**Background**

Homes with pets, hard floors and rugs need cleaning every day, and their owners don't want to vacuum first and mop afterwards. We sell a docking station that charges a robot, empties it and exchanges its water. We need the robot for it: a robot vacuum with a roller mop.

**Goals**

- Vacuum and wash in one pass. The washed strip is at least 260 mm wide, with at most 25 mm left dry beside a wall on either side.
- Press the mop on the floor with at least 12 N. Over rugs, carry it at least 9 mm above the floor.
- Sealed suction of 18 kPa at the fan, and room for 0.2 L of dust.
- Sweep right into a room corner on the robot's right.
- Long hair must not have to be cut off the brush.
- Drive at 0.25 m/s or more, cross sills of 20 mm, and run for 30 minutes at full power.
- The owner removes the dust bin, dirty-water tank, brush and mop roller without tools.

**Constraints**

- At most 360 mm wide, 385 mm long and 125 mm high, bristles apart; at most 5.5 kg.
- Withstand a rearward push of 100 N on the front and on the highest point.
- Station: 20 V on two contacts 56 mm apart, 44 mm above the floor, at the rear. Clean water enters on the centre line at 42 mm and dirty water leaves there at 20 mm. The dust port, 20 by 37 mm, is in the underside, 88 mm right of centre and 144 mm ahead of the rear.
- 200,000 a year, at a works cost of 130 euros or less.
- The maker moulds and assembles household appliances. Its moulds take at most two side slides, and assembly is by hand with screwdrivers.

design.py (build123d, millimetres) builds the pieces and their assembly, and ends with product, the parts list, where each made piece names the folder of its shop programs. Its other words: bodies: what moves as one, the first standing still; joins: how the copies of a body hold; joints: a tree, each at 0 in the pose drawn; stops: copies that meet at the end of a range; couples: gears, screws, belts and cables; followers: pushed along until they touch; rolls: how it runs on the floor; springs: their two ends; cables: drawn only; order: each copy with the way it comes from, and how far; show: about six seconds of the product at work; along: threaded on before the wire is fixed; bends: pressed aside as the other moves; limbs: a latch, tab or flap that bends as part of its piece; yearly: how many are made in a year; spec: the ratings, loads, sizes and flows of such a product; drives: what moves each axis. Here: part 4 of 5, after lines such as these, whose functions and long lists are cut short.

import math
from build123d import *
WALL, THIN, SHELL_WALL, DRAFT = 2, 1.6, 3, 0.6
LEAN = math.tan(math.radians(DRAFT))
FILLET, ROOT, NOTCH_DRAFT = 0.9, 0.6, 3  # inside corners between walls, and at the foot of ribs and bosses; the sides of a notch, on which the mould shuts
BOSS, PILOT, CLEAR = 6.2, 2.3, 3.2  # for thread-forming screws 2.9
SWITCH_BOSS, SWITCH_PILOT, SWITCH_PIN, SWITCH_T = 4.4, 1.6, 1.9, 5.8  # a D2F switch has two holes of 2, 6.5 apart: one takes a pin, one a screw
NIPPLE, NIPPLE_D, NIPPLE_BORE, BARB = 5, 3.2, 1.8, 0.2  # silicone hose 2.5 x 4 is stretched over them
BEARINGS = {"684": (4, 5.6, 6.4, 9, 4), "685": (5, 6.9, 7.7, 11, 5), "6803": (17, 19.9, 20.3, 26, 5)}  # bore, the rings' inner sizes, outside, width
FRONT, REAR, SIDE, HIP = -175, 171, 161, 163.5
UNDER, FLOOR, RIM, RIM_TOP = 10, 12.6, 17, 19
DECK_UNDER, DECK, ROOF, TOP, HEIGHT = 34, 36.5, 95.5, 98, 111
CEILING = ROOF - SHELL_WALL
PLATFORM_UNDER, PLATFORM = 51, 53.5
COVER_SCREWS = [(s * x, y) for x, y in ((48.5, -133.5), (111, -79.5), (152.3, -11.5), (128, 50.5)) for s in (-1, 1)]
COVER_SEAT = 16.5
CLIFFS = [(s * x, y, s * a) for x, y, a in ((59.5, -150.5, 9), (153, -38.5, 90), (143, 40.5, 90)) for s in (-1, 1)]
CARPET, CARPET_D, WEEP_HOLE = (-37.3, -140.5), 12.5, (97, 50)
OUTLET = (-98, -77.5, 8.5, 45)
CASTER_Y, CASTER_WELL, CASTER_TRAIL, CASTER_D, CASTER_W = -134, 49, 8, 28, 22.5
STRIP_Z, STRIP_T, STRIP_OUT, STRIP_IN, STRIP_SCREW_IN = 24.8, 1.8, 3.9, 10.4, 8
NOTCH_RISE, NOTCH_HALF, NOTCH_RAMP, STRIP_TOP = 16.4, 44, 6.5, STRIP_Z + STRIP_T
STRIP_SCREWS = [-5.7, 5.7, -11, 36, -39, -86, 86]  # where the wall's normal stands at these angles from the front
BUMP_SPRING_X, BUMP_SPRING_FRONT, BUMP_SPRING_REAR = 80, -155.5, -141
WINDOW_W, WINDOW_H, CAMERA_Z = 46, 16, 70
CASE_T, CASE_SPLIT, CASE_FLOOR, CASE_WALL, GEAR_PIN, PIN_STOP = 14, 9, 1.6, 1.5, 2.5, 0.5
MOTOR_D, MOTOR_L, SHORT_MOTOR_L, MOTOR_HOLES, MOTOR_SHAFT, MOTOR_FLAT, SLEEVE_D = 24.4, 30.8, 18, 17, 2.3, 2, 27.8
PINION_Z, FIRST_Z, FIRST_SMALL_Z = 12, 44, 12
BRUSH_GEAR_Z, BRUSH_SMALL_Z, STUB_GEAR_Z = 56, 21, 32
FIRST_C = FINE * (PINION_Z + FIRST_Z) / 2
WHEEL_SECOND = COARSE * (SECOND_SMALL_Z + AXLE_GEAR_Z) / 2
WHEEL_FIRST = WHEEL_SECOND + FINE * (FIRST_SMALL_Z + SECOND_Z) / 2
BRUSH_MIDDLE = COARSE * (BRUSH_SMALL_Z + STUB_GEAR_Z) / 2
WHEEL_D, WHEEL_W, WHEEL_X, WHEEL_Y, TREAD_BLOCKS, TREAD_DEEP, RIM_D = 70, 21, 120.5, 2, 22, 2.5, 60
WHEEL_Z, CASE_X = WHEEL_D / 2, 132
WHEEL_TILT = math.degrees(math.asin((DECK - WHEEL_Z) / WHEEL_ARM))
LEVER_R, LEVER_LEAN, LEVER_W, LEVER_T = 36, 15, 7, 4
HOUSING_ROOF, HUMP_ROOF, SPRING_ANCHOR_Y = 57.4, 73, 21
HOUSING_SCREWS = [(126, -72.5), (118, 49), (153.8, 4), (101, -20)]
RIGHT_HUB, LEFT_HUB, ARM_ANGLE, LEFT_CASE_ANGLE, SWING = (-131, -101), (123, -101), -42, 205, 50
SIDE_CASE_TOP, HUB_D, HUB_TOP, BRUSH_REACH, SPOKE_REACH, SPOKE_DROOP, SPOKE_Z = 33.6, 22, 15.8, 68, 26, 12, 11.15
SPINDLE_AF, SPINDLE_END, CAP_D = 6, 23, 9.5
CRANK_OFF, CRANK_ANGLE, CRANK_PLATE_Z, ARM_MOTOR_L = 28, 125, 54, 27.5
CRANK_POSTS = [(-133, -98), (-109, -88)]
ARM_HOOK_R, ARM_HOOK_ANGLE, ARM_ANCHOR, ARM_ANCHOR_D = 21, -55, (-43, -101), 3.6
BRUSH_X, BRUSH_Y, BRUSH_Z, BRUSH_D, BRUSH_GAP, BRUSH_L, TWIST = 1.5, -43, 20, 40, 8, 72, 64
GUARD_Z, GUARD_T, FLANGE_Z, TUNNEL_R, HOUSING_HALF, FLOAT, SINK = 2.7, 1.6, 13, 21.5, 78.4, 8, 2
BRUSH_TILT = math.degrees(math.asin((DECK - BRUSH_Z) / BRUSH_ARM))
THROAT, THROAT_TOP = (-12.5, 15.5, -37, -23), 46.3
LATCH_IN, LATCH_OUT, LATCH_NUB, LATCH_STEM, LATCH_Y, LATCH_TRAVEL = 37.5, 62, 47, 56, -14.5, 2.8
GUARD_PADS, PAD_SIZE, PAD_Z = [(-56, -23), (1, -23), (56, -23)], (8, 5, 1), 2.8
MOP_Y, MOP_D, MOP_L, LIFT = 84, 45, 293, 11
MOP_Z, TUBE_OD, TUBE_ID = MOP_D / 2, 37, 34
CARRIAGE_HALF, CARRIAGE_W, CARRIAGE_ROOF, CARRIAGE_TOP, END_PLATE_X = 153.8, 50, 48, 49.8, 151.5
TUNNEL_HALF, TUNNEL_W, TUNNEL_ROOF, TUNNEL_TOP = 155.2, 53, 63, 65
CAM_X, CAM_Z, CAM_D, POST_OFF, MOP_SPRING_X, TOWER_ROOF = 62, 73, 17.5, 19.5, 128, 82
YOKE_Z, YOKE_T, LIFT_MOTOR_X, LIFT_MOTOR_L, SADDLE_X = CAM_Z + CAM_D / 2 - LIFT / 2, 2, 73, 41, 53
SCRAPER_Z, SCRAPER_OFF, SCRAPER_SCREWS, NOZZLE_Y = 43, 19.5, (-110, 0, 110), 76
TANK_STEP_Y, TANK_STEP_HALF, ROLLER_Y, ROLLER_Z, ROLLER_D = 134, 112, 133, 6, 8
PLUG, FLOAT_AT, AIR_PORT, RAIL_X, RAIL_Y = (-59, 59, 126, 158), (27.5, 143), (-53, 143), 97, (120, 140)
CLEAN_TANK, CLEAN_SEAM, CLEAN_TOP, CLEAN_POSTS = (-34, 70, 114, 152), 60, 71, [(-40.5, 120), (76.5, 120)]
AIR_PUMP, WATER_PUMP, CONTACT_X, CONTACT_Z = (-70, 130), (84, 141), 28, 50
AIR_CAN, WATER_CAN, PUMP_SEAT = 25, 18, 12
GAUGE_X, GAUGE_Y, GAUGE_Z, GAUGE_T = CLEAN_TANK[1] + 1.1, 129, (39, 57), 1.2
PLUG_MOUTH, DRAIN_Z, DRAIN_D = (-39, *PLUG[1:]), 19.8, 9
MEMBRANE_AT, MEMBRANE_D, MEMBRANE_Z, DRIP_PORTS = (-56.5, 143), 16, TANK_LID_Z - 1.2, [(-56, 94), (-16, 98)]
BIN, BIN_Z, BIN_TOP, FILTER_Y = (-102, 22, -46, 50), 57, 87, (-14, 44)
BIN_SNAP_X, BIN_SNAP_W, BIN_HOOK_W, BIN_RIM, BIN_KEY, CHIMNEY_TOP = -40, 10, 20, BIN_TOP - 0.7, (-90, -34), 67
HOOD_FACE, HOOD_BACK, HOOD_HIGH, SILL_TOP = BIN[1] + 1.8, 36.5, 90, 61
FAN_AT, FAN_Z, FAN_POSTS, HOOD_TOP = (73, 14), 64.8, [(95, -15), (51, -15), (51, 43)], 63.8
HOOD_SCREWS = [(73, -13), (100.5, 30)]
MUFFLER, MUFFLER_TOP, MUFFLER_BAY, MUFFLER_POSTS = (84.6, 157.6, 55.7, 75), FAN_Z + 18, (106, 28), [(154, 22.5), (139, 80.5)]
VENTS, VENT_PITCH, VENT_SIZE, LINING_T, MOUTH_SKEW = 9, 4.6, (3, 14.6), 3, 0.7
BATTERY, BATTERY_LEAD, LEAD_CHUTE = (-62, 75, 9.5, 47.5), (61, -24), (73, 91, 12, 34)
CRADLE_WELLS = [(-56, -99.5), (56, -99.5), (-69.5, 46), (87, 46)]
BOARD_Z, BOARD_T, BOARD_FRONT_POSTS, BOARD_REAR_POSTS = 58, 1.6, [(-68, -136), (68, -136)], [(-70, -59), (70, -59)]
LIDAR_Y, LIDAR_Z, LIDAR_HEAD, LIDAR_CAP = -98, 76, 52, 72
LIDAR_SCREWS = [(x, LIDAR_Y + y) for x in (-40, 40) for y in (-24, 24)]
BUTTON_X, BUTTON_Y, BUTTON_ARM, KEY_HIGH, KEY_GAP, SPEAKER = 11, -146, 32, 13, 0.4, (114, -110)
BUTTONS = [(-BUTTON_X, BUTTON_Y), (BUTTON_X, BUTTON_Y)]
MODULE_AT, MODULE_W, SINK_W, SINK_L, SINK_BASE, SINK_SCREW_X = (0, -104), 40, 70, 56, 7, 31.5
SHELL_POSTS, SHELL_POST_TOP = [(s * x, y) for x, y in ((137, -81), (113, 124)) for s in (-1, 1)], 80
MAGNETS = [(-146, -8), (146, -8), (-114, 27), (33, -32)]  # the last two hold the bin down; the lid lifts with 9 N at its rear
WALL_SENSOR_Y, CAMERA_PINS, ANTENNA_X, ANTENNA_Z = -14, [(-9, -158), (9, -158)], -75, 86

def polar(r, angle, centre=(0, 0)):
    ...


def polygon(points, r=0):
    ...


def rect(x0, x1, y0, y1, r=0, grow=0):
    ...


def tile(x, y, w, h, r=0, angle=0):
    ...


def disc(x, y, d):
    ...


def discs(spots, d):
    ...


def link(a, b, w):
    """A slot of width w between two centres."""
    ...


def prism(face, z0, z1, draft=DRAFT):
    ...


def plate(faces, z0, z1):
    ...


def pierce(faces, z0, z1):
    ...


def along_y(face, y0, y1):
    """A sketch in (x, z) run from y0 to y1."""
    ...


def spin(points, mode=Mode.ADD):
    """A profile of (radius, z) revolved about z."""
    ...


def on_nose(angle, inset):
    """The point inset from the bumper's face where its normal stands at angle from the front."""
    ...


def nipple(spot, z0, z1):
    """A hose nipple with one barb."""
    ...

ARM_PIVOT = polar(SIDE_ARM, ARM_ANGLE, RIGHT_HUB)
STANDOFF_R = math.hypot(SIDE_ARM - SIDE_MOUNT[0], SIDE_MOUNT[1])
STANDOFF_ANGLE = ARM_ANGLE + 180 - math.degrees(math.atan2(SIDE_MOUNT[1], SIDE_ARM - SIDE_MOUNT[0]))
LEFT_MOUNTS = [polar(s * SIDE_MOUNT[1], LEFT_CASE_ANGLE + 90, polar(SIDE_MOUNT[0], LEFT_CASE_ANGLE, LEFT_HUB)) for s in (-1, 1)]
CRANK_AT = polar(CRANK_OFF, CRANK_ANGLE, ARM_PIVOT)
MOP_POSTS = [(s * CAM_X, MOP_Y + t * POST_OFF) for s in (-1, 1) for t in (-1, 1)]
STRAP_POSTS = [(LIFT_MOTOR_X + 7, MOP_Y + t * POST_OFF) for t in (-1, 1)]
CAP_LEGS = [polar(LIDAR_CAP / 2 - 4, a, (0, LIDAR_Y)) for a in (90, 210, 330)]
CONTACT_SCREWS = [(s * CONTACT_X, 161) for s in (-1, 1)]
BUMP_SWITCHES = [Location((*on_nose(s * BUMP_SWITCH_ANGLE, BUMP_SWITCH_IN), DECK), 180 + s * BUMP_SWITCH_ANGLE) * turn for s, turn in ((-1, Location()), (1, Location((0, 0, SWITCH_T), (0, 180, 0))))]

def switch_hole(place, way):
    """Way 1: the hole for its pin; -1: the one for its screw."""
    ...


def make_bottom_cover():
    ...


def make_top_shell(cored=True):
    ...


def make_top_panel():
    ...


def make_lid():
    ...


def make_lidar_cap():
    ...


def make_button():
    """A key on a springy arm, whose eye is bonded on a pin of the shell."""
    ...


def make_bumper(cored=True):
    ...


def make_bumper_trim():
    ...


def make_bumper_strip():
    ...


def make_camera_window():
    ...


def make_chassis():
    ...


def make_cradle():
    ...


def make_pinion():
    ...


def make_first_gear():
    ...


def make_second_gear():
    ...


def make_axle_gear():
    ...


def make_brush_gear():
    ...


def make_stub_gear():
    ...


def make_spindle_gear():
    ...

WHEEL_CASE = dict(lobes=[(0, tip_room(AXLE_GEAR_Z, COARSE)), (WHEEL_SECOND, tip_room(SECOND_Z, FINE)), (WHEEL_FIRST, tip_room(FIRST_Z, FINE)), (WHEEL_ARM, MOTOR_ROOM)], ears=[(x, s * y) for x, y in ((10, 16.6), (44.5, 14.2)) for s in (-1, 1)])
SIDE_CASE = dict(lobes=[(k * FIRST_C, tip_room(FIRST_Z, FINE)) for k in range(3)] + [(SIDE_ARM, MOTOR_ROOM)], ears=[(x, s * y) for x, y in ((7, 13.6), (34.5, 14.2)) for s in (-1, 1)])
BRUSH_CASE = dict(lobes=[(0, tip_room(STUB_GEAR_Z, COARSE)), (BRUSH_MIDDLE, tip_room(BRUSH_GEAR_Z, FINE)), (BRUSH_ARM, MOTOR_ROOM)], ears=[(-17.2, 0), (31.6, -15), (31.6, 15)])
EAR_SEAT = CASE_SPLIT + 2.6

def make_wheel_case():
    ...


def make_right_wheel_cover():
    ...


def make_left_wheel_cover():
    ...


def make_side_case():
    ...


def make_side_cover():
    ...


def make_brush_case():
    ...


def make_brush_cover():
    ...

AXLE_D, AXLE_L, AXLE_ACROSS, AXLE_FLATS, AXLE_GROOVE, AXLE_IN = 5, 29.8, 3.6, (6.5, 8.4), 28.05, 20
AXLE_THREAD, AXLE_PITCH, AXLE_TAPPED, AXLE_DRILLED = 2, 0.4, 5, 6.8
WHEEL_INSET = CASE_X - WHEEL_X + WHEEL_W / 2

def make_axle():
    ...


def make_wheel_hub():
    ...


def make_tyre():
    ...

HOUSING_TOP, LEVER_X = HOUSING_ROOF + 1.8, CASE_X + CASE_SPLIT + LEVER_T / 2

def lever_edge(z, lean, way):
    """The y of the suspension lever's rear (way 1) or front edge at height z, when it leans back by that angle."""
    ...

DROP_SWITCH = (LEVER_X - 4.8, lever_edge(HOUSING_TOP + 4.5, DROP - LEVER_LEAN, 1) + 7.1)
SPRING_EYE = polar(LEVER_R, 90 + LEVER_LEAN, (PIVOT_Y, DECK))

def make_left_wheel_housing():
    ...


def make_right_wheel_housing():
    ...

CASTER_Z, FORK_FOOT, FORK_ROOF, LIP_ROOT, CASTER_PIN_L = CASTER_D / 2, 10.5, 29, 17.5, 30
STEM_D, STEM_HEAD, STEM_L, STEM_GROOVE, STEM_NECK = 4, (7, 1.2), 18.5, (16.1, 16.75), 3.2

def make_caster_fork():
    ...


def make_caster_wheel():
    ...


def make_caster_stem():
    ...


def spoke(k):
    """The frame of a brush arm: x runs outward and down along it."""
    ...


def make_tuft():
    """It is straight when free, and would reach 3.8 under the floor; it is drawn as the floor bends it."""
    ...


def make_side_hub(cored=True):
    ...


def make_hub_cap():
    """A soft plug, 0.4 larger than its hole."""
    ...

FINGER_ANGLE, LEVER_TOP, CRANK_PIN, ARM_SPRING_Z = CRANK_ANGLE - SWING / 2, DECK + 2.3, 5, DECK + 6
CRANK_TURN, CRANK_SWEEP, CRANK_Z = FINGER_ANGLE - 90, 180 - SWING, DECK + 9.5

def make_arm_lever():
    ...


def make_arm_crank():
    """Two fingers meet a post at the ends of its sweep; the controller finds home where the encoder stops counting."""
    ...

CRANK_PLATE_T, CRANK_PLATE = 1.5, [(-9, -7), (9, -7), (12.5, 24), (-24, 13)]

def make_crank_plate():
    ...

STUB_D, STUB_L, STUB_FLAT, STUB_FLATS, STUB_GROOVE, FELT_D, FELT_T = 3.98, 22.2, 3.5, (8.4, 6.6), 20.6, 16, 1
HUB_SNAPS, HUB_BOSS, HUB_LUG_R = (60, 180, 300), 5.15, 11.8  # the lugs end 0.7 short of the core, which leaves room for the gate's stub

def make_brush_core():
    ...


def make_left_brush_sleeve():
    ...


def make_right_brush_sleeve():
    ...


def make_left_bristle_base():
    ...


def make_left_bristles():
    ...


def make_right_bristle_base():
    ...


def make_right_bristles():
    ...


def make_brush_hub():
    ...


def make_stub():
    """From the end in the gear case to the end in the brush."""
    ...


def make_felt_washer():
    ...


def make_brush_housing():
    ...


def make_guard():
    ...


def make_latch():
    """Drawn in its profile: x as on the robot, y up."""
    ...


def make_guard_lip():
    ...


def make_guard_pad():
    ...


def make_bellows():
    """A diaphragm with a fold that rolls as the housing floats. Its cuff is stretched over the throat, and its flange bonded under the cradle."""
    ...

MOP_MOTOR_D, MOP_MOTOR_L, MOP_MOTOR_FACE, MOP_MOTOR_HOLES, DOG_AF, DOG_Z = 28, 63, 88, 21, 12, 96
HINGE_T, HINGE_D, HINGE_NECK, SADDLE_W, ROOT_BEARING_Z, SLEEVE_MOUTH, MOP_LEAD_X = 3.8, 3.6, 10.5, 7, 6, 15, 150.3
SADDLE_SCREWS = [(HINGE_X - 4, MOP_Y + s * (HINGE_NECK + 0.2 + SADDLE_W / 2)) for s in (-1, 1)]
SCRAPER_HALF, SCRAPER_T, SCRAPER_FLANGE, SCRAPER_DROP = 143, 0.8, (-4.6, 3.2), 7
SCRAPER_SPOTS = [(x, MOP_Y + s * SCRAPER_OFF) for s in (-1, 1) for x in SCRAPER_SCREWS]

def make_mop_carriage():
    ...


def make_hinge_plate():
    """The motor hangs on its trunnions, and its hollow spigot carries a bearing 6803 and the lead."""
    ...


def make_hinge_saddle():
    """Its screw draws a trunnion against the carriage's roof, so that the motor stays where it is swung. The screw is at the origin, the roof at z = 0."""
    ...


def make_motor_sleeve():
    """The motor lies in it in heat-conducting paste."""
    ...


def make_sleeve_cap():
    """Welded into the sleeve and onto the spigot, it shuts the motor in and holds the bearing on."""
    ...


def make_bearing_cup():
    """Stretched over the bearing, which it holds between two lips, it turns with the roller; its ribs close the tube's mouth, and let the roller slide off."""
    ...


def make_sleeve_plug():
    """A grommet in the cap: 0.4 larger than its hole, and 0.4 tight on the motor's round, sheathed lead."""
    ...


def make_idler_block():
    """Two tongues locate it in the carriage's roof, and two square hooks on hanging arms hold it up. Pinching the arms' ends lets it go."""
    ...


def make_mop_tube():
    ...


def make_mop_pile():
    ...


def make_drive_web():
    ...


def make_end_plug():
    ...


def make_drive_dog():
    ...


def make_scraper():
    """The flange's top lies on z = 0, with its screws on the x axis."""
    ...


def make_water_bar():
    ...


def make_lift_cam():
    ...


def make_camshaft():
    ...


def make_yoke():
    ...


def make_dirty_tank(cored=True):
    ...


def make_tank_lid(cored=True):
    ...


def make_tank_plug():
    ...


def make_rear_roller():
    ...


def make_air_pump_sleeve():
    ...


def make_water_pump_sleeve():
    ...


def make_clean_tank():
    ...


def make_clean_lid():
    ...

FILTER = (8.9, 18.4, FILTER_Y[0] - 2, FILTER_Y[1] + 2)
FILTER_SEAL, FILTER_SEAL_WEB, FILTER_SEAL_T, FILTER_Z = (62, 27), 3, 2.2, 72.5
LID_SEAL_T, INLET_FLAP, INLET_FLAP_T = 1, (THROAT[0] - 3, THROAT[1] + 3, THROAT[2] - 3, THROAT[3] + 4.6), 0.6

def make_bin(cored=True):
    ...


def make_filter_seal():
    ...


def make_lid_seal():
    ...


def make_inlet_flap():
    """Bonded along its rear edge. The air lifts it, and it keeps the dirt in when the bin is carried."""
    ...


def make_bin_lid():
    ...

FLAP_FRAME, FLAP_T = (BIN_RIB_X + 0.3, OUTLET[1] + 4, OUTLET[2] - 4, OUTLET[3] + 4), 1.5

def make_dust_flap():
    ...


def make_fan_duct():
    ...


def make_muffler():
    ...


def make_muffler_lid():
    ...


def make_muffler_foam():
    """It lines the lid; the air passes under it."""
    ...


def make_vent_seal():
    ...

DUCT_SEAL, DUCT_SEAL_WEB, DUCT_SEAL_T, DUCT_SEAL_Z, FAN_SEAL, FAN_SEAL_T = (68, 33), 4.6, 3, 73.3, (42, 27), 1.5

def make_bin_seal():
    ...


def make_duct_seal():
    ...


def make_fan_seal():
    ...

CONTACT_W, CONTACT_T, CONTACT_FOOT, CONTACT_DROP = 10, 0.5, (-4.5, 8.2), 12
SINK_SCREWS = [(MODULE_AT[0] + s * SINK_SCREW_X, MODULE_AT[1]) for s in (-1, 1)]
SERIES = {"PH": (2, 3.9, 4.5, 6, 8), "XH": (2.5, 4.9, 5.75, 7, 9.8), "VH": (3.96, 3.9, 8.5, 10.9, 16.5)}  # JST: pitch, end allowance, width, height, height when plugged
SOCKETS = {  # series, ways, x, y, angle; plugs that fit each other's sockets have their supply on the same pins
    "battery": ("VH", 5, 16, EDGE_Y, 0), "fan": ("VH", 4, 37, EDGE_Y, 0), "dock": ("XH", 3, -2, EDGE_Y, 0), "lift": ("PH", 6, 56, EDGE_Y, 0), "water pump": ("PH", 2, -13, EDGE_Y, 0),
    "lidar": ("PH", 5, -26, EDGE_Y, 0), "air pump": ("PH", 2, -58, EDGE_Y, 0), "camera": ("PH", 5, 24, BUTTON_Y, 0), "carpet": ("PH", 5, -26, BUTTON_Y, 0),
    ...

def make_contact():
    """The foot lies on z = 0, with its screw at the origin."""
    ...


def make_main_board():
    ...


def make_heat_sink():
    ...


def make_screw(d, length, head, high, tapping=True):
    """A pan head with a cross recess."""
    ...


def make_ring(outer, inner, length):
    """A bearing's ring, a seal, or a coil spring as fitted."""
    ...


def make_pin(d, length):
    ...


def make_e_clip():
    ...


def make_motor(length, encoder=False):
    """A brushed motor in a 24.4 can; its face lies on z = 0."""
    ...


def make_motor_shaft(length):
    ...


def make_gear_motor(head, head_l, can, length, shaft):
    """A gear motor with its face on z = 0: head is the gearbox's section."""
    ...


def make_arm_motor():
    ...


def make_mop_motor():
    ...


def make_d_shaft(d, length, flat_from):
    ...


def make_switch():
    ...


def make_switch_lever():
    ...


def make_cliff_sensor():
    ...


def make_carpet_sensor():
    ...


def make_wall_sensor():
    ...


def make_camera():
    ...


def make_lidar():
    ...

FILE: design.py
def make_lidar_head():
    with BuildPart() as head:
        spin([(0, LIDAR_Z + 4.1), (10, LIDAR_Z + 4.1), (10, CEILING - 2), (LIDAR_HEAD / 2, CEILING - 2), (LIDAR_HEAD / 2, HEIGHT - 4.5), (LIDAR_HEAD / 2 - 1, HEIGHT - 3.5), (0, HEIGHT - 3.5)])
        add([along_y(disc(x, TOP + 4, d), -30, -19) for x, d in ((-9, 5), (8, 7))], mode=Mode.SUBTRACT)  # laser and lens
    return head.part


def make_fan():
    ears = [(x - FAN_AT[0], y - FAN_AT[1]) for x, y in FAN_POSTS]
    with BuildPart() as fan:
        plate([disc(0, 0, 58), disc(2, 0.5, 58), rect(11, 31, 0, MUFFLER[2] - FAN_AT[1] - 0.05)], 0, 18)
        plate([link((0, 0), ear, 8) for ear in ears], 3, 5)
        spin([(0, 18), (20, 18), (20, 25), (18, 27), (0, 27)])
        pierce([disc(0.5, 0, 54), rect(13, 29, 0, 45)], 1.5, 16.5)
        pierce([disc(0, 0, 24), *discs(ears, CLEAR)], 0, 5)
        pierce(disc(0, 0, 4.06), 16, 25)
    return fan.part


def make_impeller():
    with BuildPart() as impeller:
        spin([(0, 6), (4, 8), (9, 11), (24, 11), (24, 12.2), (2, 12.2), (2, 24.9), (0, 24.9)])
        spin([(12, 2.2), (24, 4.6), (24, 5.4), (12, 3)])
        add([Rot(0, 0, 40 * k) * prism(tile(17, 2, 14, 0.8, 0, 35), 2, 11.5, 0) & Solid.revolve(Plane.XZ * polygon([(12.2, 2.6), (23.8, 5), (23.8, 11.5), (12.2, 11.5)]), 360, Axis.Z) for k in range(9)])
    return impeller.part


def make_battery():
    with BuildPart() as pack:
        extrude(Plane.YZ.offset(BATTERY[0]) * rect(*BATTERY[2:], FLOOR, PLATFORM_UNDER, 9), BATTERY[1] - BATTERY[0])
        fillet([e for side in (0, -1) for e in pack.edges().group_by(Axis.X)[side]], 2.5)
    return pack.part


def make_pump(can, high):
    with BuildPart() as pump:
        spin([(0, 0), (can / 2, 0), (can / 2, 0.6 * high), (can / 2 + 1, 0.6 * high), (can / 2 + 1, high), (0, high)])
        add([nipple((s * 4.5, 0), high, high + NIPPLE) for s in (-1, 1)])
        pierce(discs([(-4.5, 0), (4.5, 0)], NIPPLE_BORE), high, high + NIPPLE)
    return pump.part


def make_refill_valve():
    with BuildPart() as valve:
        plate(rect(-6.15, 6.15, -16, 0), 0, 11)
        add(nipple((0, -12), 11, 17))
        add(along_y(disc(0, 5.5, 6), -5, 0), mode=Mode.SUBTRACT)
    return valve.part


def make_drain_valve():
    """Its mouth faces +y, and its snout reaches down to the tank's floor."""
    with BuildPart() as valve:
        plate(rect(-6, 6, -11.6, -2.6), -4.6, 5.5)
        plate(disc(0, -8.6, 5), -6.7, -4.6)
        add(along_y(disc(0, 0, DRAIN_D - 0.1), -2.6, 0))
        add(along_y(disc(0, 0, 6), -5, 0), mode=Mode.SUBTRACT)
        pierce(disc(0, -8.6, 3.4), -6.7, -2)
    return valve.part


def make_plug(series, ways):
    """An upright header with its keyed plug in it."""
    pitch, ends, width, high, plugged = SERIES[series]
    span = pitch * (ways - 1)
    with BuildPart() as plug:
        plate(tile(0, 0, span + ends, width), 0, high)
        pierce(tile(0, -width / 2, span + 0.9, 1.2), 2, high)
        plate(tile(0, 0.3, span + ends - 0.6, width - 1.4), high, plugged)
    return plug.part


def make_compute_module():
    with BuildPart() as module:
        plate(tile(0, 0, MODULE_W, MODULE_W, 0.5), 0, 1)
        plate(tile(0, 0, MODULE_W - 4, MODULE_W - 4, 1), 1, 3)  # its shield
    return module.part


def make_key_switch():
    with BuildPart() as key:
        plate(tile(0, 0, 6, 6, 0.3), 0, 3.6)
        pierce(disc(0, 0, 3.6), 1.5, 3.6)
    return key.part


def make_speaker():
    with BuildPart() as speaker:
        spin([(0, 0), (8, 0), (8, 1.5), (14, 3), (14, 5), (12.5, 5), (5, 3.6), (0, 4.2)])
    return speaker.part


def make_filter():
    with BuildPart() as pack:
        plate(rect(*FILTER), BIN_Z + WALL, BIN_TOP)
        pierce([polygon([(x, y), (x + way * 6, y + 1.5), (x, y + 3)]) for x, way, start in ((FILTER[0], 1, 0), (FILTER[1], -1, 2)) for y in range(FILTER_Y[0] + start, FILTER_Y[1] - 3, 4)], BIN_Z + 4.4, BIN_TOP - 2.4)
    return pack.part


# ================================================================ places
SIDES, HANDS = (-1, 1), ("right", "left")  # of each pair, the first copy is on the robot's right


def frame(origin, x_dir, z_dir):
    return Plane(origin, x_dir, z_dir).location


def case_frame(s, x, y, z, tilt):
    return frame((x, y, z), (0, *polar(1, 180 - tilt)), (s, 0, 0))


def across(s, x, y, z):
    """z along the robot's x toward side s, y up."""
    return frame((x, y, z), (0, s, 0), (s, 0, 0))


def down(spots, z):
    return [Pos(x, y, z) for x, y in spots]


def up(spots, z):
    return [Location((x, y, z), (180, 0, 0)) for x, y in spots]


def middle(box):
    return sum(box[:2]) / 2, sum(box[2:]) / 2


def between(a, b):
    return Plane(a, z_dir=Vector(b) - Vector(a)).location


WHEEL_FRAMES = [case_frame(s, s * CASE_X, WHEEL_Y, WHEEL_Z, WHEEL_TILT) for s in SIDES]
BRUSH_FRAMES = [case_frame(s, BRUSH_X + s * HOUSING_HALF, BRUSH_Y, BRUSH_Z, BRUSH_TILT) for s in SIDES]

SIDE_FRAMES = [frame((*hub, SIDE_CASE_TOP), (*polar(1, a), 0), (0, 0, -1)) for hub, a in ((RIGHT_HUB, ARM_ANGLE), (LEFT_HUB, LEFT_CASE_ANGLE))]
STUB_FRAMES = [f * Rot(0, 0, teeth * 360 / STUB_GEAR_Z) for f, teeth in zip(BRUSH_FRAMES, (5, -3))]
HALF_FRAMES = [f * Location((0, 0, BRUSH_GAP / 2 + BRUSH_L - HOUSING_HALF), (0, 180, 0)) for f in STUB_FRAMES]
AXLE_CLIPS = [f * Pos(0, 0, AXLE_GROOVE - AXLE_IN) for f in WHEEL_FRAMES]
STUB_CLIPS = [f * Location((0, 0, HUB_BOSS + 0.05), 180) for f in HALF_FRAMES]
SPINDLE_TURNS = (360 / FIRST_Z, 0)
HUB_FRAMES = [Location(hub, a + turn) for hub, a, turn in zip((RIGHT_HUB, LEFT_HUB), (ARM_ANGLE, LEFT_CASE_ANGLE), SPINDLE_TURNS)]
CASES = [(f, WHEEL_CASE, 4) for f in WHEEL_FRAMES] + [(f, SIDE_CASE, 1.7) for f in SIDE_FRAMES] + [(f, BRUSH_CASE, 1.7) for f in BRUSH_FRAMES]
MOTOR_FRAMES = [f * Pos(case["lobes"][-1][0], 0) for f, case, _ in CASES]
BOARD_TOP, AIR_PUMP_HIGH, WATER_PUMP_HIGH = BOARD_Z + BOARD_T, 34, 34
IDLER_FRAME, SLEEVE_FRAME = (across(-s, s * END_PLATE_X, MOP_Y, MOP_Z) for s in SIDES)
MOP_INSET = END_PLATE_X - MOP_L / 2
LIFT_FRAME = across(-1, LIFT_MOTOR_X, MOP_Y, CAM_Z)
ARM_MOTOR_FRAME = Location((*CRANK_AT, CRANK_PLATE_Z + CRANK_PLATE_T), (180, 0, 0))
DROP_SWITCHES = [Location((-DROP_SWITCH[0], DROP_SWITCH[1], HOUSING_TOP), 180), Location((*DROP_SWITCH, HOUSING_TOP + SWITCH_T), (180, 0, 0))]
SWITCHES = BUMP_SWITCHES + DROP_SWITCHES
CASTER_AXLE = (0, CASTER_Y + CASTER_TRAIL, CASTER_Z)
VENT_TURN = math.degrees(math.atan2(2 * MOUTH_SKEW, MUFFLER[3] - MUFFLER_BAY[1]))
VENT_FRAME = frame((MUFFLER[1] - 0.08, (MUFFLER_BAY[1] + MUFFLER[3]) / 2, (TUNNEL_TOP + MUFFLER_TOP + THIN) / 2), (*polar(1, 90 + VENT_TURN), 0), (*polar(1, VENT_TURN), -LEAN))
ANTENNA_Y = BIN[2] - 2.7 + (ANTENNA_Z - PLATFORM) * LEAN
WHEEL_BEARINGS = [f * Pos(0, 0, z) for f in WHEEL_FRAMES for z in (-13.5, -3.6)]
STUB_BEARINGS = [f * Pos(0, 0, z) for f in BRUSH_FRAMES for z in (0.6, 9.2)]
MOP_BEARING, ROOT_BEARING = IDLER_FRAME * Pos(0, 0, 6), SLEEVE_FRAME * Pos(0, 0, ROOT_BEARING_Z)

# Coil springs: wire, outside, active coils, free length, ends; and each copy's two ends.
ARM_HOOK = polar(ARM_HOOK_R, ARM_HOOK_ANGLE, ARM_PIVOT)
ARM_PULL = math.degrees(math.atan2(ARM_ANCHOR[1] - ARM_HOOK[1], ARM_ANCHOR[0] - ARM_HOOK[0]))
SPRINGS = {
    "Suspension spring": ((0.8, 7, 39, 43, "hooks"), [((s * LEVER_X, lever_edge(SPRING_EYE[1] - 4, -LEVER_LEAN, 1), SPRING_EYE[1]), (s * LEVER_X, SPRING_ANCHOR_Y + 0.05, SPRING_EYE[1])) for s in SIDES]),
    "Arm spring": ((0.6, 6.5, 26, 24, "hooks"), [((*polar(1.45, ARM_PULL, ARM_HOOK), ARM_SPRING_Z), (*polar(0.05 - ARM_ANCHOR_D / 2, ARM_PULL, ARM_ANCHOR), ARM_SPRING_Z))]),
    "Bumper spring": ((0.4, 5, 9, 19, "closed"), [((s * BUMP_SPRING_X, BUMP_SPRING_FRONT, STRIP_Z + STRIP_T / 2), (s * BUMP_SPRING_X, BUMP_SPRING_REAR, STRIP_Z + STRIP_T / 2)) for s in SIDES]),
    "Latch spring": ((0.4, 3.7, 7, 13, "closed"), [((s * (LATCH_IN + 0.07), LATCH_Y, 9.4), (s * LATCH_NUB, LATCH_Y, 9.4)) for s in SIDES]),
    "Mop spring": ((0.7, 8.8, 14, 50, "closed"), [((s * MOP_SPRING_X, MOP_Y, CARRIAGE_TOP), (s * MOP_SPRING_X, MOP_Y, TOWER_ROOF)) for s in SIDES]),
}


def fitted_length(name):
    return round(math.dist(*SPRINGS[name][1][0]), 2)


def make_spring(name):
    wire, outer = SPRINGS[name][0][:2]
    return make_ring(outer, outer - 2 * wire, fitted_length(name))


def copies(shape, places):
    return [place * shape for place in places]


def coils(name):
    return copies(make_spring(name), [between(a, b) for a, b in SPRINGS[name][1]])


def plugs(series, ways):
    return copies(make_plug(series, ways), [Location((x, y, BOARD_TOP), angle) for *kind, x, y, angle in SOCKETS.values() if kind == [series, ways]])


def rings(size, outer, places):
    bore, inner_out, outer_in, outside, width = BEARINGS[size]
    return copies(make_ring(outside, outer_in, width) if outer else make_ring(inner_out, bore, width), places)


if __name__ == "__main__":
    screw, small, short = make_screw(2.9, 9.5, 5.5, 2.4), make_screw(2.2, 9.5, 4.2, 1.83), make_screw(2.2, 6.5, 4.2, 1.83)
    long_motor_shaft, hub_cap, magnet, yoke = make_motor_shaft(MOTOR_L), make_hub_cap(), prism(disc(0, 0, 6), 0, 3, 0), make_yoke()
    here = Location()
    assembly = Compound(children=[
        here * make_chassis(),  # Chassis-1
        here * make_cradle(),  # Cradle-1
        here * make_bottom_cover(),  # Bottom cover-1
        here * make_top_shell(),  # Top shell-1
        here * make_top_panel(),  # Top panel-1
        here * make_lid(),  # Lid-1
        Pos(0, LIDAR_Y) * make_lidar_cap(),  # Lidar cap-1
        *copies(make_button(), [Location(spot, turn) for spot, turn in zip(BUTTONS, (180, 0))]),  # Button
        *copies(magnet, down(MAGNETS, ROOF - 6) + down(MAGNETS, ROOF - 3)),  # Magnet
        *copies(screw, up(COVER_SCREWS, COVER_SEAT)),  # Cover screw
        *copies(screw, up(SHELL_POSTS, SHELL_POST_TOP - WALL)),  # Shell screw
        *copies(screw, down(CRADLE_WELLS, DECK + WALL)),  # Cradle screw
        *copies(make_screw(2.2, 13, 4.2, 1.83), up(CAP_LEGS, CEILING)),  # Cap screw
        here * make_bumper(),  # Bumper-1
        here * make_bumper_trim(),  # Bumper trim-1
        here * make_bumper_strip(),  # Bumper strip-1
        here * make_camera_window(),  # Camera window-1
        *copies(short, [up([on_nose(a, STRIP_SCREW_IN)], STRIP_Z + NOTCH_RISE * (-70 < a < -20))[0] for a in STRIP_SCREWS]),  # Strip screw
        *coils("Bumper spring"),  # Bumper spring
        *copies(make_switch(), SWITCHES),  # Switch
        *copies(make_switch_lever(), SWITCHES),  # Switch lever
        *copies(make_screw(2, 10, 3.8, 1.66), [Pos(*switch_hole(f, -1), z + SWITCH_T) for f, z in zip(SWITCHES, (DECK, DECK, HOUSING_TOP, HOUSING_TOP))]),  # Switch screw
        *copies(make_wheel_case(), WHEEL_FRAMES),  # Wheel case
        WHEEL_FRAMES[0] * make_right_wheel_cover(),  # Right wheel cover-1
        WHEEL_FRAMES[1] * make_left_wheel_cover(),  # Left wheel cover-1
        here * make_right_wheel_housing(),  # Right wheel housing-1
        here * make_left_wheel_housing(),  # Left wheel housing-1
        *copies(screw, down([(s * x, y) for s in SIDES for x, y in HOUSING_SCREWS], DECK + WALL)),  # Housing screw
        *copies(make_motor(MOTOR_L, encoder=True), [MOTOR_FRAMES[0], MOTOR_FRAMES[1] * Rot(0, 0, 180)]),  # Wheel motor
        *copies(long_motor_shaft, MOTOR_FRAMES[:2]),  # Wheel motor shaft
        *copies(make_motor(SHORT_MOTOR_L), MOTOR_FRAMES[2:4]),  # Side motor
        *copies(make_motor_shaft(SHORT_MOTOR_L), MOTOR_FRAMES[2:4]),  # Side motor shaft
        *copies(make_motor(MOTOR_L), MOTOR_FRAMES[4:]),  # Brush motor
        *copies(long_motor_shaft, MOTOR_FRAMES[4:]),  # Brush motor shaft
        *copies(make_screw(3, 4, 5.6, 2.4, False), [m * Pos(0, s * MOTOR_HOLES / 2, CASE_FLOOR) for m in MOTOR_FRAMES for s in SIDES]),  # Motor screw
        *copies(make_pinion(), [m * Pos(0, 0, z) for m, (_, _, z) in zip(MOTOR_FRAMES, CASES)]),  # Pinion
        *copies(make_pin(GEAR_PIN, CASE_T - 2 * PIN_STOP), [f * Pos(x, 0, PIN_STOP) for f, case, _ in CASES for x, _ in case["lobes"][-2:0:-1]]),  # Gear pin
        *copies(small, [f * Pos(x, y, EAR_SEAT) for f, case, _ in CASES for x, y in case["ears"]]),  # Case screw
        *copies(make_first_gear(), [f * Pos(WHEEL_FIRST, 0, 4.8) for f in WHEEL_FRAMES] + [f * Pos(k * FIRST_C, 0, z) for f in SIDE_FRAMES for k, z in ((2, 1.8), (1, 5.2))]),  # First gear
        *copies(make_second_gear(), [f * Pos(WHEEL_SECOND, 0, 2) for f in WHEEL_FRAMES]),  # Second gear
        *copies(make_axle_gear(), [f * Pos(0, 0, 2) for f in WHEEL_FRAMES]),  # Axle gear
        *copies(make_axle(), [f * Pos(0, 0, -AXLE_IN) for f in WHEEL_FRAMES]),  # Axle
        *copies(make_e_clip(), AXLE_CLIPS),  # Axle clip
        *rings("685", False, WHEEL_BEARINGS),  # Wheel bearing inner
        *rings("685", True, WHEEL_BEARINGS),  # Wheel bearing outer
        *copies(make_wheel_hub(), [f * Pos(0, 0, -WHEEL_INSET) for f in WHEEL_FRAMES]),  # Wheel hub
        *copies(make_tyre(), [f * Pos(0, 0, -WHEEL_INSET) for f in WHEEL_FRAMES]),  # Tyre
        *copies(make_screw(AXLE_THREAD, 6, 4, 1.6, False), [f * Location((0, 0, -WHEEL_INSET), (180, 0, 0)) for f in WHEEL_FRAMES]),  # Axle screw
        *coils("Suspension spring"),  # Suspension spring
        Pos(0, CASTER_Y) * make_caster_fork(),  # Caster fork-1
        Pos(0, CASTER_Y, FORK_ROOF) * make_caster_stem(),  # Caster stem-1
        Pos(0, CASTER_Y, FORK_ROOF + STEM_GROOVE[0]) * make_e_clip(),  # Caster clip-1
        across(1, *CASTER_AXLE) * make_caster_wheel(),  # Caster wheel-1
        across(1, -CASTER_PIN_L / 2, *CASTER_AXLE[1:]) * make_pin(3, CASTER_PIN_L),  # Caster axle-1
        *copies(make_side_case(), SIDE_FRAMES),  # Side case
        *copies(make_side_cover(), SIDE_FRAMES),  # Side cover
        *copies(make_spindle_gear(), [f * Rot(0, 0, -turn) for f, turn in zip(SIDE_FRAMES, SPINDLE_TURNS)]),  # Spindle gear
        *copies(make_side_hub(), HUB_FRAMES),  # Side hub
        *copies(make_tuft(), [f * spoke(k) for f in HUB_FRAMES for k in range(3)]),  # Tuft
        *copies(small, up([RIGHT_HUB, LEFT_HUB], SIDE_CASE_TOP - SPINDLE_END - THIN)),  # Hub screw
        Pos(*RIGHT_HUB, 5) * hub_cap,  # Red cap-1
        Pos(*LEFT_HUB, 5) * hub_cap,  # Grey cap-1
        *copies(small, down([polar(STANDOFF_R, STANDOFF_ANGLE, ARM_PIVOT)], LEVER_TOP) + down(LEFT_MOUNTS, DECK)),  # Mount screw
        Pos(*ARM_PIVOT) * make_arm_lever(),  # Arm lever-1
        *coils("Arm spring"),  # Arm spring
        Location((*CRANK_AT, CRANK_Z), CRANK_TURN) * make_arm_crank(),  # Arm crank-1
        Pos(*CRANK_AT, CRANK_PLATE_Z) * make_crank_plate(),  # Crank plate-1
        ARM_MOTOR_FRAME * make_arm_motor(),  # Arm motor-1
        ARM_MOTOR_FRAME * Rot(0, 0, 180 - CRANK_TURN) * make_d_shaft(3, 10, 1),  # Arm motor shaft-1
        *copies(make_screw(1.6, 3, 3.2, 1.3, False), up([(CRANK_AT[0] + s * 4.5, CRANK_AT[1]) for s in SIDES], CRANK_PLATE_Z)),  # Arm motor screw
        *copies(screw, down(CRANK_POSTS, CRANK_PLATE_Z + CRANK_PLATE_T)),  # Plate screw
        here * make_brush_housing(),  # Brush housing-1
        *copies(make_brush_case(), BRUSH_FRAMES),  # Brush case
        *copies(make_brush_cover(), BRUSH_FRAMES),  # Brush cover
        *copies(make_brush_gear(), [f * Pos(BRUSH_MIDDLE, 0, 2) for f in BRUSH_FRAMES]),  # Brush gear
        *copies(make_stub_gear(), [f * Pos(0, 0, 4.6) for f in STUB_FRAMES]),  # Stub gear
        *copies(make_stub(), [f * Pos(0, 0, HUB_BOSS + 0.05 - STUB_GROOVE) for f in HALF_FRAMES]),  # Stub
        *copies(make_e_clip(), STUB_CLIPS),  # Stub clip
        *rings("684", False, STUB_BEARINGS),  # Stub bearing inner
        *rings("684", True, STUB_BEARINGS),  # Stub bearing outer
        *copies(make_felt_washer(), [f * Pos(0, 0, -THIN - FELT_T) for f in BRUSH_FRAMES]),  # Felt washer
        *copies(make_brush_hub(), HALF_FRAMES),  # Brush hub
        *copies(make_brush_core(), HALF_FRAMES),  # Brush core
        HALF_FRAMES[0] * make_right_brush_sleeve(),  # Right brush sleeve-1
        HALF_FRAMES[1] * make_left_brush_sleeve(),  # Left brush sleeve-1
        *copies(make_right_bristle_base(), [HALF_FRAMES[0] * Rot(0, 0, a) for a in (0, 180)]),  # Right bristle base
        *copies(make_right_bristles(), [HALF_FRAMES[0] * Rot(0, 0, a) for a in (0, 180)]),  # Right bristles
        *copies(make_left_bristle_base(), [HALF_FRAMES[1] * Rot(0, 0, a) for a in (0, 180)]),  # Left bristle base
        *copies(make_left_bristles(), [HALF_FRAMES[1] * Rot(0, 0, a) for a in (0, 180)]),  # Left bristles
        here * make_guard(),  # Guard-1
        here * make_guard_lip(),  # Guard lip-1
        *copies(make_guard_pad(), down(GUARD_PADS, PAD_Z - PAD_SIZE[2])),  # Guard pad
        *copies(make_latch(), [frame((0, LATCH_Y, 0), (s, 0, 0), (0, -s, 0)) for s in SIDES]),  # Latch
        *coils("Latch spring"),  # Latch spring
        here * make_bellows(),  # Bellows-1
        here * make_mop_carriage(),  # Mop carriage-1
        here * make_water_bar(),  # Water bar-1
        *copies(make_scraper(), [Location((0, MOP_Y + s * SCRAPER_OFF, SCRAPER_Z), 90 - 90 * s) for s in SIDES]),  # Scraper
        *copies(short, up(SCRAPER_SPOTS, SCRAPER_Z - SCRAPER_T)),  # Scraper screw
        SLEEVE_FRAME * make_motor_sleeve(),  # Motor sleeve-1
        SLEEVE_FRAME * make_sleeve_plug(),  # Sleeve plug-1
        SLEEVE_FRAME * make_sleeve_cap(),  # Sleeve cap-1
        SLEEVE_FRAME * make_hinge_plate(),  # Hinge plate-1
        *copies(make_hinge_saddle(), down(SADDLE_SCREWS, CARRIAGE_ROOF)),  # Hinge saddle
        *copies(short, down(SADDLE_SCREWS, CARRIAGE_TOP)),  # Saddle screw
        *rings("6803", False, [ROOT_BEARING]),  # Root bearing inner
        *rings("6803", True, [ROOT_BEARING]),  # Root bearing outer
        SLEEVE_FRAME * make_bearing_cup(),  # Bearing cup-1
        SLEEVE_FRAME * Pos(0, 0, MOP_MOTOR_FACE) * make_mop_motor(),  # Mop motor-1
        SLEEVE_FRAME * Pos(0, 0, MOP_MOTOR_FACE) * make_d_shaft(6, 17, DOG_Z - MOP_MOTOR_FACE),  # Mop motor shaft-1
        *copies(make_screw(2.5, 6, 5, 2.1, False), [SLEEVE_FRAME * Pos(s * MOP_MOTOR_HOLES / 2, 0, MOP_MOTOR_FACE + 2) for s in SIDES]),  # Mop motor screw
        SLEEVE_FRAME * Pos(0, 0, MOP_MOTOR_FACE + 2.2) * make_ring(12, 6, 4),  # Shaft seal-1
        SLEEVE_FRAME * Pos(0, 0, DOG_Z) * make_drive_dog(),  # Drive dog-1
        SLEEVE_FRAME * Location((0, 0, DOG_Z + 9), (180, 0, 0)) * make_drive_web(),  # Drive web-1
        SLEEVE_FRAME * Pos(0, 0, MOP_INSET) * make_mop_tube(),  # Mop tube-1
        SLEEVE_FRAME * Pos(0, 0, MOP_INSET) * make_mop_pile(),  # Mop pile-1
        IDLER_FRAME * Location((0, 0, MOP_INSET + 8), (180, 0, 0)) * make_end_plug(),  # End plug-1
        IDLER_FRAME * make_idler_block(),  # Idler block-1
        *rings("685", False, [MOP_BEARING]),  # Mop bearing inner
        *rings("685", True, [MOP_BEARING]),  # Mop bearing outer
        *coils("Mop spring"),  # Mop spring
        *copies(yoke, down([(s * CAM_X, MOP_Y) for s in SIDES], YOKE_Z) + down([(STRAP_POSTS[0][0], MOP_Y)], CAM_Z + 8)),  # Yoke
        *copies(small, down(MOP_POSTS, YOKE_Z + YOKE_T) + down(STRAP_POSTS, CAM_Z + 8 + YOKE_T)),  # Yoke screw
        across(1, 0, MOP_Y, CAM_Z) * make_camshaft(),  # Camshaft-1
        *copies(make_lift_cam(), [across(s, s * (CAM_X - 3), MOP_Y, CAM_Z) for s in SIDES]),  # Lift cam
        LIFT_FRAME * make_gear_motor(tile(0, 0, 16, 16, 1.5), 14, disc(0, 0, 15.5), LIFT_MOTOR_L, 4),  # Lift motor-1
        LIFT_FRAME * make_d_shaft(4, 8, 1),  # Lift motor shaft-1
        here * make_dirty_tank(),  # Dirty tank-1
        here * make_tank_lid(),  # Tank lid-1
        Pos(*MEMBRANE_AT, MEMBRANE_Z) * prism(disc(0, 0, MEMBRANE_D), 0, -0.3, 0),  # Vent membrane-1
        here * make_tank_plug(),  # Tank plug-1
        Pos(0, REAR - 0.5, DRAIN_Z) * make_drain_valve(),  # Drain valve-1
        Pos(*FLOAT_AT, UNDER + 2.3) * make_pin(13, 7),  # Float-1
        across(1, 0, ROLLER_Y, ROLLER_Z) * make_rear_roller(),  # Rear roller-1
        across(1, -8, ROLLER_Y, ROLLER_Z) * make_pin(2, 16),  # Roller pin-1
        here * make_clean_tank(),  # Clean tank-1
        here * make_clean_lid(),  # Clean lid-1
        frame((GAUGE_X - GAUGE_T + (GAUGE_Z[0] - DECK) * LEAN, GAUGE_Y, GAUGE_Z[0]), (0, 1, 0), (1, 0, -LEAN)) * prism(rect(-4, 4, 0, GAUGE_Z[1] - GAUGE_Z[0], 1), 0, GAUGE_T, 0),  # Water gauge-1
        *copies(screw, down(CLEAN_POSTS, CLEAN_SEAM)),  # Tank screw
        Pos(*AIR_PUMP, DECK) * make_pump(AIR_CAN, AIR_PUMP_HIGH),  # Air pump-1
        Pos(*WATER_PUMP, DECK) * make_pump(WATER_CAN, WATER_PUMP_HIGH),  # Water pump-1
        Pos(*AIR_PUMP, DECK + ROOT) * make_air_pump_sleeve(),  # Air pump sleeve-1
        Pos(*WATER_PUMP, DECK + ROOT) * make_water_pump_sleeve(),  # Water pump sleeve-1
        Pos(0, REAR - 0.4, DECK) * make_refill_valve(),  # Refill valve-1
        here * make_bin(),  # Bin-1
        here * make_bin_lid(),  # Bin lid-1
        here * make_filter(),  # Filter-1
        across(1, FILTER[1], sum(FILTER_Y) / 2, FILTER_Z) * make_filter_seal(),  # Filter seal-1
        Pos(0, 0, BIN_TOP - LID_SEAL_T) * make_lid_seal(),  # Lid seal-1
        Pos(0, 0, CHIMNEY_TOP) * make_inlet_flap(),  # Inlet flap-1
        Pos(0, 0, BIN_Z - FLAP_T) * make_dust_flap(),  # Dust flap-1
        *copies(make_bin_seal(), [Pos(*middle(THROAT), PLATFORM + FLAP_T), Location((*middle(OUTLET), PLATFORM), 90)]),  # Bin seal
        here * make_fan_duct(),  # Fan duct-1
        frame((HOOD_FACE + (DUCT_SEAL_Z - PLATFORM) * LEAN, sum(FILTER_Y) / 2, DUCT_SEAL_Z), (0, 1, 0), (-1, 0, LEAN)) * make_duct_seal(),  # Duct seal-1
        Pos(*FAN_AT, HOOD_TOP) * make_fan_seal(),  # Fan seal-1
        Pos(*FAN_AT, FAN_Z) * make_fan(),  # Fan-1
        Pos(*FAN_AT, FAN_Z) * make_impeller(),  # Impeller-1
        *copies(screw, down(HOOD_SCREWS, PLATFORM + THIN) + down(FAN_POSTS, FAN_Z + 5)),  # Fan screw
        here * make_muffler(),  # Muffler-1
        here * make_muffler_lid(),  # Muffler lid-1
        Pos(0, 0, MUFFLER_TOP - LINING_T) * make_muffler_foam(),  # Muffler foam-1
        VENT_FRAME * make_vent_seal(),  # Vent seal-1
        *copies(screw, down(MUFFLER_POSTS, MUFFLER_TOP)),  # Muffler screw
        here * make_battery(),  # Battery-1
        Pos(0, 0, BOARD_Z) * make_main_board(),  # Main board-1
        *copies(screw, down(BOARD_FRONT_POSTS + BOARD_REAR_POSTS, BOARD_Z + BOARD_T)),  # Board screw
        Pos(*MODULE_AT, BOARD_TOP) * make_compute_module(),  # Compute module-1
        Pos(*MODULE_AT, BOARD_TOP + 3) * prism(tile(0, 0, 30, 30), 0, 1.2, 0),  # Thermal pad-1
        Pos(*MODULE_AT, BOARD_TOP) * make_heat_sink(),  # Heat sink-1
        *copies(make_screw(3, 8, 5.6, 2.4, False), up(SINK_SCREWS, BOARD_Z)),  # Sink screw
        *copies(make_key_switch(), down(BUTTONS, BOARD_TOP)),  # Key switch
        *copies(prism(disc(0, 0, 3.5), 1.9, KEY_HIGH), down(BUTTONS, BOARD_TOP)),  # Key plunger
        *plugs("PH", 2),  # Plug PH2
        *plugs("PH", 3),  # Plug PH3
        *plugs("PH", 4),  # Plug PH4
        *plugs("PH", 5),  # Plug PH5
        *plugs("PH", 6),  # Plug PH6
        *plugs("PH", 7),  # Plug PH7
        *plugs("PH", 8),  # Plug PH8
        *plugs("XH", 2),  # Plug XH2
        *plugs("XH", 3),  # Plug XH3
        *plugs("VH", 4),  # Plug VH4
        *plugs("VH", 5),  # Plug VH5
        *copies(make_contact(), down(CONTACT_SCREWS, CONTACT_Z)),  # Charging contact
        *copies(screw, down(CONTACT_SCREWS, CONTACT_Z + CONTACT_T)),  # Contact screw
        Pos(0, LIDAR_Y) * make_lidar(),  # Lidar-1
        Pos(0, LIDAR_Y) * make_lidar_head(),  # Lidar head-1
        *copies(screw, up(LIDAR_SCREWS, LIDAR_Z + 5)),  # Lidar screw
        Pos(0, CAMERA_PINS[0][1], CAMERA_Z) * make_camera(),  # Camera-1

        *copies(make_cliff_sensor(), [Location((x, y), a) for x, y, a in CLIFFS]),  # Cliff sensor
        Pos(*CARPET) * make_carpet_sensor(),  # Carpet sensor-1
        Pos(4.4 - SIDE, WALL_SENSOR_Y, DECK) * make_wall_sensor(),  # Wall sensor-1
        Pos(FLOAT_AT[0], FLOAT_AT[1] + 4, DECK) * prism(tile(0, 0, 6, 18, 1), 0, 1.1, 0),  # Level sensor-1
        Pos(*SPEAKER, CEILING - 5) * make_speaker(),  # Speaker-1
        frame((ANTENNA_X, ANTENNA_Y, ANTENNA_Z), (1, 0, 0), (0, -1, LEAN)) * prism(tile(0, 0, 40, 8, 1), 0, 0.4, 0),  # Antenna-1
    ])


# ================================================================ the product
def made(material, finish, *names, **more):
    return {n: {"folder": n.lower().replace(" ", "_"), "material": material, "finish": finish, **more} for n in names}


def bought(what, *names, **more):
    return {n: {"bought": what, **more} for n in names}


def unit(what, fixed, moving, grams, finish="zinc steel", **more):
    return {fixed: {"bought": what, "material": "steel", "finish": finish, "grams": grams[0], **more}, moving: {"bought": what, "material": "steel", "finish": "steel", "grams": grams[1]}}


def tapped(d, pitch, spots, deep):
    return [{"male": False, "d": d, "pitch": pitch, "from": [x, y, 0], "to": [x, y, -deep]} for x, y in spots]


def of(name, *numbers):
    return [f"{name}-{n}" for n in numbers]


def run(name, first, count):
    return of(name, *range(first, first + count))


def at(place):
    return [round(v, 3) for v in place.position]


def way_of(place):
    return [round(v, 6) for v in place.x_axis.direction]


def put(names, way=None, travel=40, **more):
    return {"put": [names] if isinstance(names, str) else names, **({"from": way, "travel": travel} if way else {}), **more}


def group(name, *steps):
    return {"group": name, "steps": list(steps)}


X, Y, Z = [1, 0, 0], [0, 1, 0], [0, 0, 1]
ABOVE, BELOW = Z, [0, 0, -1]
BLACK, DARK, GREY, WHITE, SMOKED = "#161618 plastic", "#222224 plastic", "#3c3c40 plastic", "white plastic", "#101012 clear plastic"
MOTOR_THREADS = tapped(3, 0.5, [(0, s * MOTOR_HOLES / 2) for s in SIDES], 3)

PLUG_KINDS = sorted({socket[:2] for socket in SOCKETS.values()})

pieces = {
    **made("PC-ABS V0", BLACK, "Chassis", "Cradle"),
    **made("PC-ABS V0", DARK, "Top shell"),
    **made("PC-ABS V0", GREY, "Bottom cover"),
    **made("ABS", DARK, "Lidar cap", "Bumper", "Bumper trim", "Bumper strip", "Guard"),
    **made("PC", DARK, "Top panel", "Lid", "Button"),
    **made("ABS", BLACK, "Drive web", "Mop tube"),
    **made("PBT-GF30", BLACK, "Mop carriage", "Water bar", "Motor sleeve", "Sleeve cap", "Hinge plate", "Hinge saddle", "Brush housing", "Brush case", "Brush cover", "Fan duct", "Muffler", "Muffler lid"),
    **made("ABS", "#e03a2e plastic", "Brush core"),
    "Red cap": {"folder": "hub_cap", "material": "TPE", "finish": "#f0503c rubber"},
    "Grey cap": {"folder": "hub_cap", "material": "TPE", "finish": "#8a8c90 rubber"},
    **made("ABS", "clear", "Bin", "Bin lid"),
    **made("acrylic", SMOKED, "Camera window"),
    **made("PC", SMOKED, "Dirty tank", "Tank lid"),
    **made("PP", WHITE, "Clean tank", "Clean lid"),
    **made("PA6-GF30", BLACK, "Wheel hub", "Wheel case", "Right wheel cover", "Left wheel cover", "Right wheel housing", "Left wheel housing", "Side case", "Side cover", "End plug"),
    **made("PA6", BLACK, "Side hub", "Caster wheel"),
    **made("PA6", WHITE, "Second gear", "Stub gear", "Spindle gear", "Arm lever"),
    **made("acetal (POM)", WHITE, "First gear", "Axle gear", "Brush gear", "Arm crank", "Lift cam", "Drive dog", "Brush hub"),
    **made("acetal (POM)", BLACK, "Caster fork", "Rear roller", "Idler block"),
    **made("acetal (POM)", "#5a5a5e plastic", "Latch"),
    **made("TPE", "black rubber", "Tyre"),
    **made("rubber EPDM", "#2c2c2e rubber", "Right brush sleeve", "Guard lip"),
    **made("rubber EPDM", "#8a8c90 rubber", "Left brush sleeve"),
    **made("rubber EPDM", "black rubber", "Bellows", "Dust flap", "Inlet flap", "Bearing cup", "Air pump sleeve", "Water pump sleeve"),
    **made("silicone", "black rubber", "Sleeve plug"),
    **made("silicone", "#6a1a18 rubber", "Tank plug"),
    **made("foam", "dark grey foam", "Bin seal", "Duct seal", "Fan seal", "Filter seal", "Lid seal", "Vent seal"),  # closed-cell EPDM
    **made("foam", "dark grey foam", "Muffler foam"),  # open-cell polyurethane
    **made("felt", "grey felt", "Felt washer"),
    **made("felt", "black felt", "Guard pad"),
    **made("brass C360", "brass", "Pinion"),
    **made("stainless steel 303", "stainless steel", "Camshaft"),
    **made("stainless steel 303", "stainless steel", "Axle", threads=[{"male": False, "d": AXLE_THREAD, "pitch": AXLE_PITCH, "from": [0, 0, 0], "to": [0, 0, AXLE_TAPPED]}]),
    **made("cold-heading steel C10C", "zinc steel", "Caster stem"),
    **made("galvanised steel DX51D", "zinc steel", "Yoke", "Crank plate"),
    **made("stainless steel 304", "stainless steel", "Scraper"),
    **made("stainless steel 420", "stainless steel", "Stub"),
    **made("phosphor bronze", "nickel", "Charging contact"),
    **made("stainless steel 304", "stainless steel", *SPRINGS),
    **made("aluminium 6063-T6", "aluminium", "Heat sink", threads=[{"male": False, "d": 3, "pitch": 0.5, "from": [s * SINK_SCREW_X, 0, 0], "to": [s * SINK_SCREW_X, 0, SINK_BASE]} for s in SIDES]),
    **made("FR4", "green", "Main board"),
    **bought("TAPPING 2.9x9.5", "Cover screw", finish="blackened steel"),
    **bought("TAPPING 2.9x9.5", "Shell screw", "Cradle screw", "Housing screw", "Plate screw", "Tank screw", "Fan screw", "Muffler screw", "Board screw", "Contact screw", "Lidar screw"),
    **bought("TAPPING 2.2x13", "Cap screw"),
    **bought("TAPPING 2x10", "Switch screw"),
    **bought("TAPPING 2.2x9.5", "Case screw", "Hub screw", "Mount screw", "Yoke screw", finish="blackened steel"),
    **bought("TAPPING 2.2x6.5", "Strip screw", finish="blackened steel"),
    **bought("TAPPING 2.2x6.5", "Scraper screw", "Saddle screw", finish="stainless steel"),
    # The machine screws have a locking patch; those of the mop motor are bedded in sealant.
    **bought("ISO7045 M3x4", "Motor screw"),
    **bought("ISO7045 M3x8", "Sink screw"),
    **bought("ISO7045 M2.5x6", "Mop motor screw", finish="stainless steel"),
    **bought("ISO7045 M2x6", "Axle screw", finish="blackened steel"),
    **bought("ISO7045 M1.6x3", "Arm motor screw"),
    **bought("hardened dowel pin 2.5 x 13", "Gear pin", material="steel", finish="steel", grams=0.5),
    **bought("ISO2338 3x30", "Caster axle"),
    **bought("ISO2338 2x16", "Roller pin", finish="stainless steel"),
    **bought("DIN6799 3.2", "Caster clip", "Axle clip", "Stub clip"),
    **bought("MAGNET 6x3", "Magnet"),
    **bought("BEARING 685", "Wheel bearing inner", "Wheel bearing outer"),
    **bought("BEARING 684", "Stub bearing inner", "Stub bearing outer"),
    **bought("BEARING 685", "Mop bearing inner", "Mop bearing outer", finish="stainless steel"),
    **bought("BEARING 6803", "Root bearing inner", "Root bearing outer", finish="stainless steel"),
    **bought("radial shaft seal 6 x 12 x 4, NBR", "Shaft seal", material="rubber NBR", finish="black rubber", grams=1),
    **unit("brushed DC motor 370 with Hall encoder, 12 V, 4300 rpm, 5.5 mN m, stall 22 mN m at 1.2 A", "Wheel motor", "Wheel motor shaft", (57, 0.9), threads=MOTOR_THREADS),
    **unit("brushed DC motor 370, 12 V, 8500 rpm, 8 mN m, stall 38 mN m at 3.2 A", "Brush motor", "Brush motor shaft", (55, 0.9), threads=MOTOR_THREADS),
    **unit("brushed DC motor 310, 12 V, 8900 rpm, 1.5 mN m, stall 7 mN m at 0.6 A", "Side motor", "Side motor shaft", (28, 0.55), threads=MOTOR_THREADS),
    **unit("N20 gear motor 1000:1 with Hall encoder, 12 V, 30 rpm, 0.15 N m, 0.3 A", "Arm motor", "Arm motor shaft", (11, 0.8), threads=tapped(1.6, 0.35, [(-4.5, 0), (4.5, 0)], 1.5)),
    **unit("spur gear motor 16 mm, 12 V, 12 rpm, 0.25 N m, 0.5 A, with Hall index", "Lift motor", "Lift motor shaft", (34, 1.3)),
    **unit("planetary gear motor 28 mm, 12 V, 180 rpm, 0.35 N m, 1.3 A, with a self-resetting thermal cut-out 85 C", "Mop motor", "Mop motor shaft", (175, 4.8), threads=tapped(2.5, 0.45, [(s * MOP_MOTOR_HOLES / 2, 0) for s in SIDES], 5)),
    **unit("brushless suction fan motor 14.4 V 65 W, 20 kPa, with its driver and speed output", "Fan", "Impeller", (135, 25), WHITE),
    **unit("360 degree lidar 5 V 2 W, with motor, belt and angle encoder", "Lidar", "Lidar head", (120, 55), BLACK),
    "Switch": {"bought": "microswitch D2F-01FL3 with a curved lever, 0.1 A, 0.39 N", "material": "pbt", "finish": BLACK, "grams": 0.5},
    "Switch lever": {"bought": "microswitch D2F-01FL3 with a curved lever, 0.1 A, 0.39 N", "material": "stainless steel 301", "finish": "stainless steel", "grams": 0.1},
    **bought("lithium-ion pack 4S2P 18650, 14.4 V 5200 mAh, with protection board, thermistor, keyed socket and foam pads", "Battery", material="plastic", finish="blue plastic", grams=420),
    **bought("diaphragm air pump 12 V 3 W", "Air pump", material="plastic", finish=GREY, grams=62),
    **bought("peristaltic dosing pump 12 V 1.5 W", "Water pump", material="plastic", finish=GREY, grams=42),
    **bought("elbow check valve with a docking mouth, 2.5 bore", "Refill valve", material="ABS", finish=BLACK, grams=3),
    **bought("elbow check valve with a docking mouth, 3.4 bore, opened by the station's suction", "Drain valve", material="ABS", finish=BLACK, grams=1.5),
    **bought("magnetic level float 13 x 7", "Float", material="PP", finish=BLACK, grams=0.7),
    **bought("pleated filter cartridge E11, 62 x 28 x 9.5", "Filter", material="paper", finish=WHITE, grams=9),
    **bought("infrared cliff sensor 3.3 V, with two lenses", "Cliff sensor", material="PC", finish="#77777a plastic", grams=3),
    **bought("ultrasonic carpet sensor 300 kHz 5 V in a rubber sleeve", "Carpet sensor", material="plastic", finish=BLACK, grams=4),
    **bought("infrared wall sensor 3.3 V", "Wall sensor", material="PC", finish=BLACK, grams=3),
    **bought("USB camera module 5 V 1 W with two lamps and dock receiver", "Camera", material="plastic", finish=BLACK, grams=9),
    **bought("voice loudspeaker, 28 across, 8 ohm, 1 W", "Speaker", material="steel", finish="zinc steel", grams=6),
    **bought("Hall switch 3.3 V on a flexible strip", "Level sensor", material="plastic", finish="amber plastic", grams=0.2),  # the float's magnet works it through the deck
    **bought("capacitive level strip 3.3 V, 8 x 18, self-adhesive", "Water gauge", material="plastic", finish="amber plastic", grams=0.3),  # reads through the clean tank's wall
    **bought("self-adhesive hydrophobic vent membrane on a polyester ring, 16 across", "Vent membrane", material="PET", finish=BLACK, grams=0.1),  # passes air to the pump, and holds water back
    **bought("self-adhesive Wi-Fi film antenna 2.4 GHz, 40 x 8, with its coaxial lead", "Antenna", material="plastic", finish=BLACK, grams=0.3),
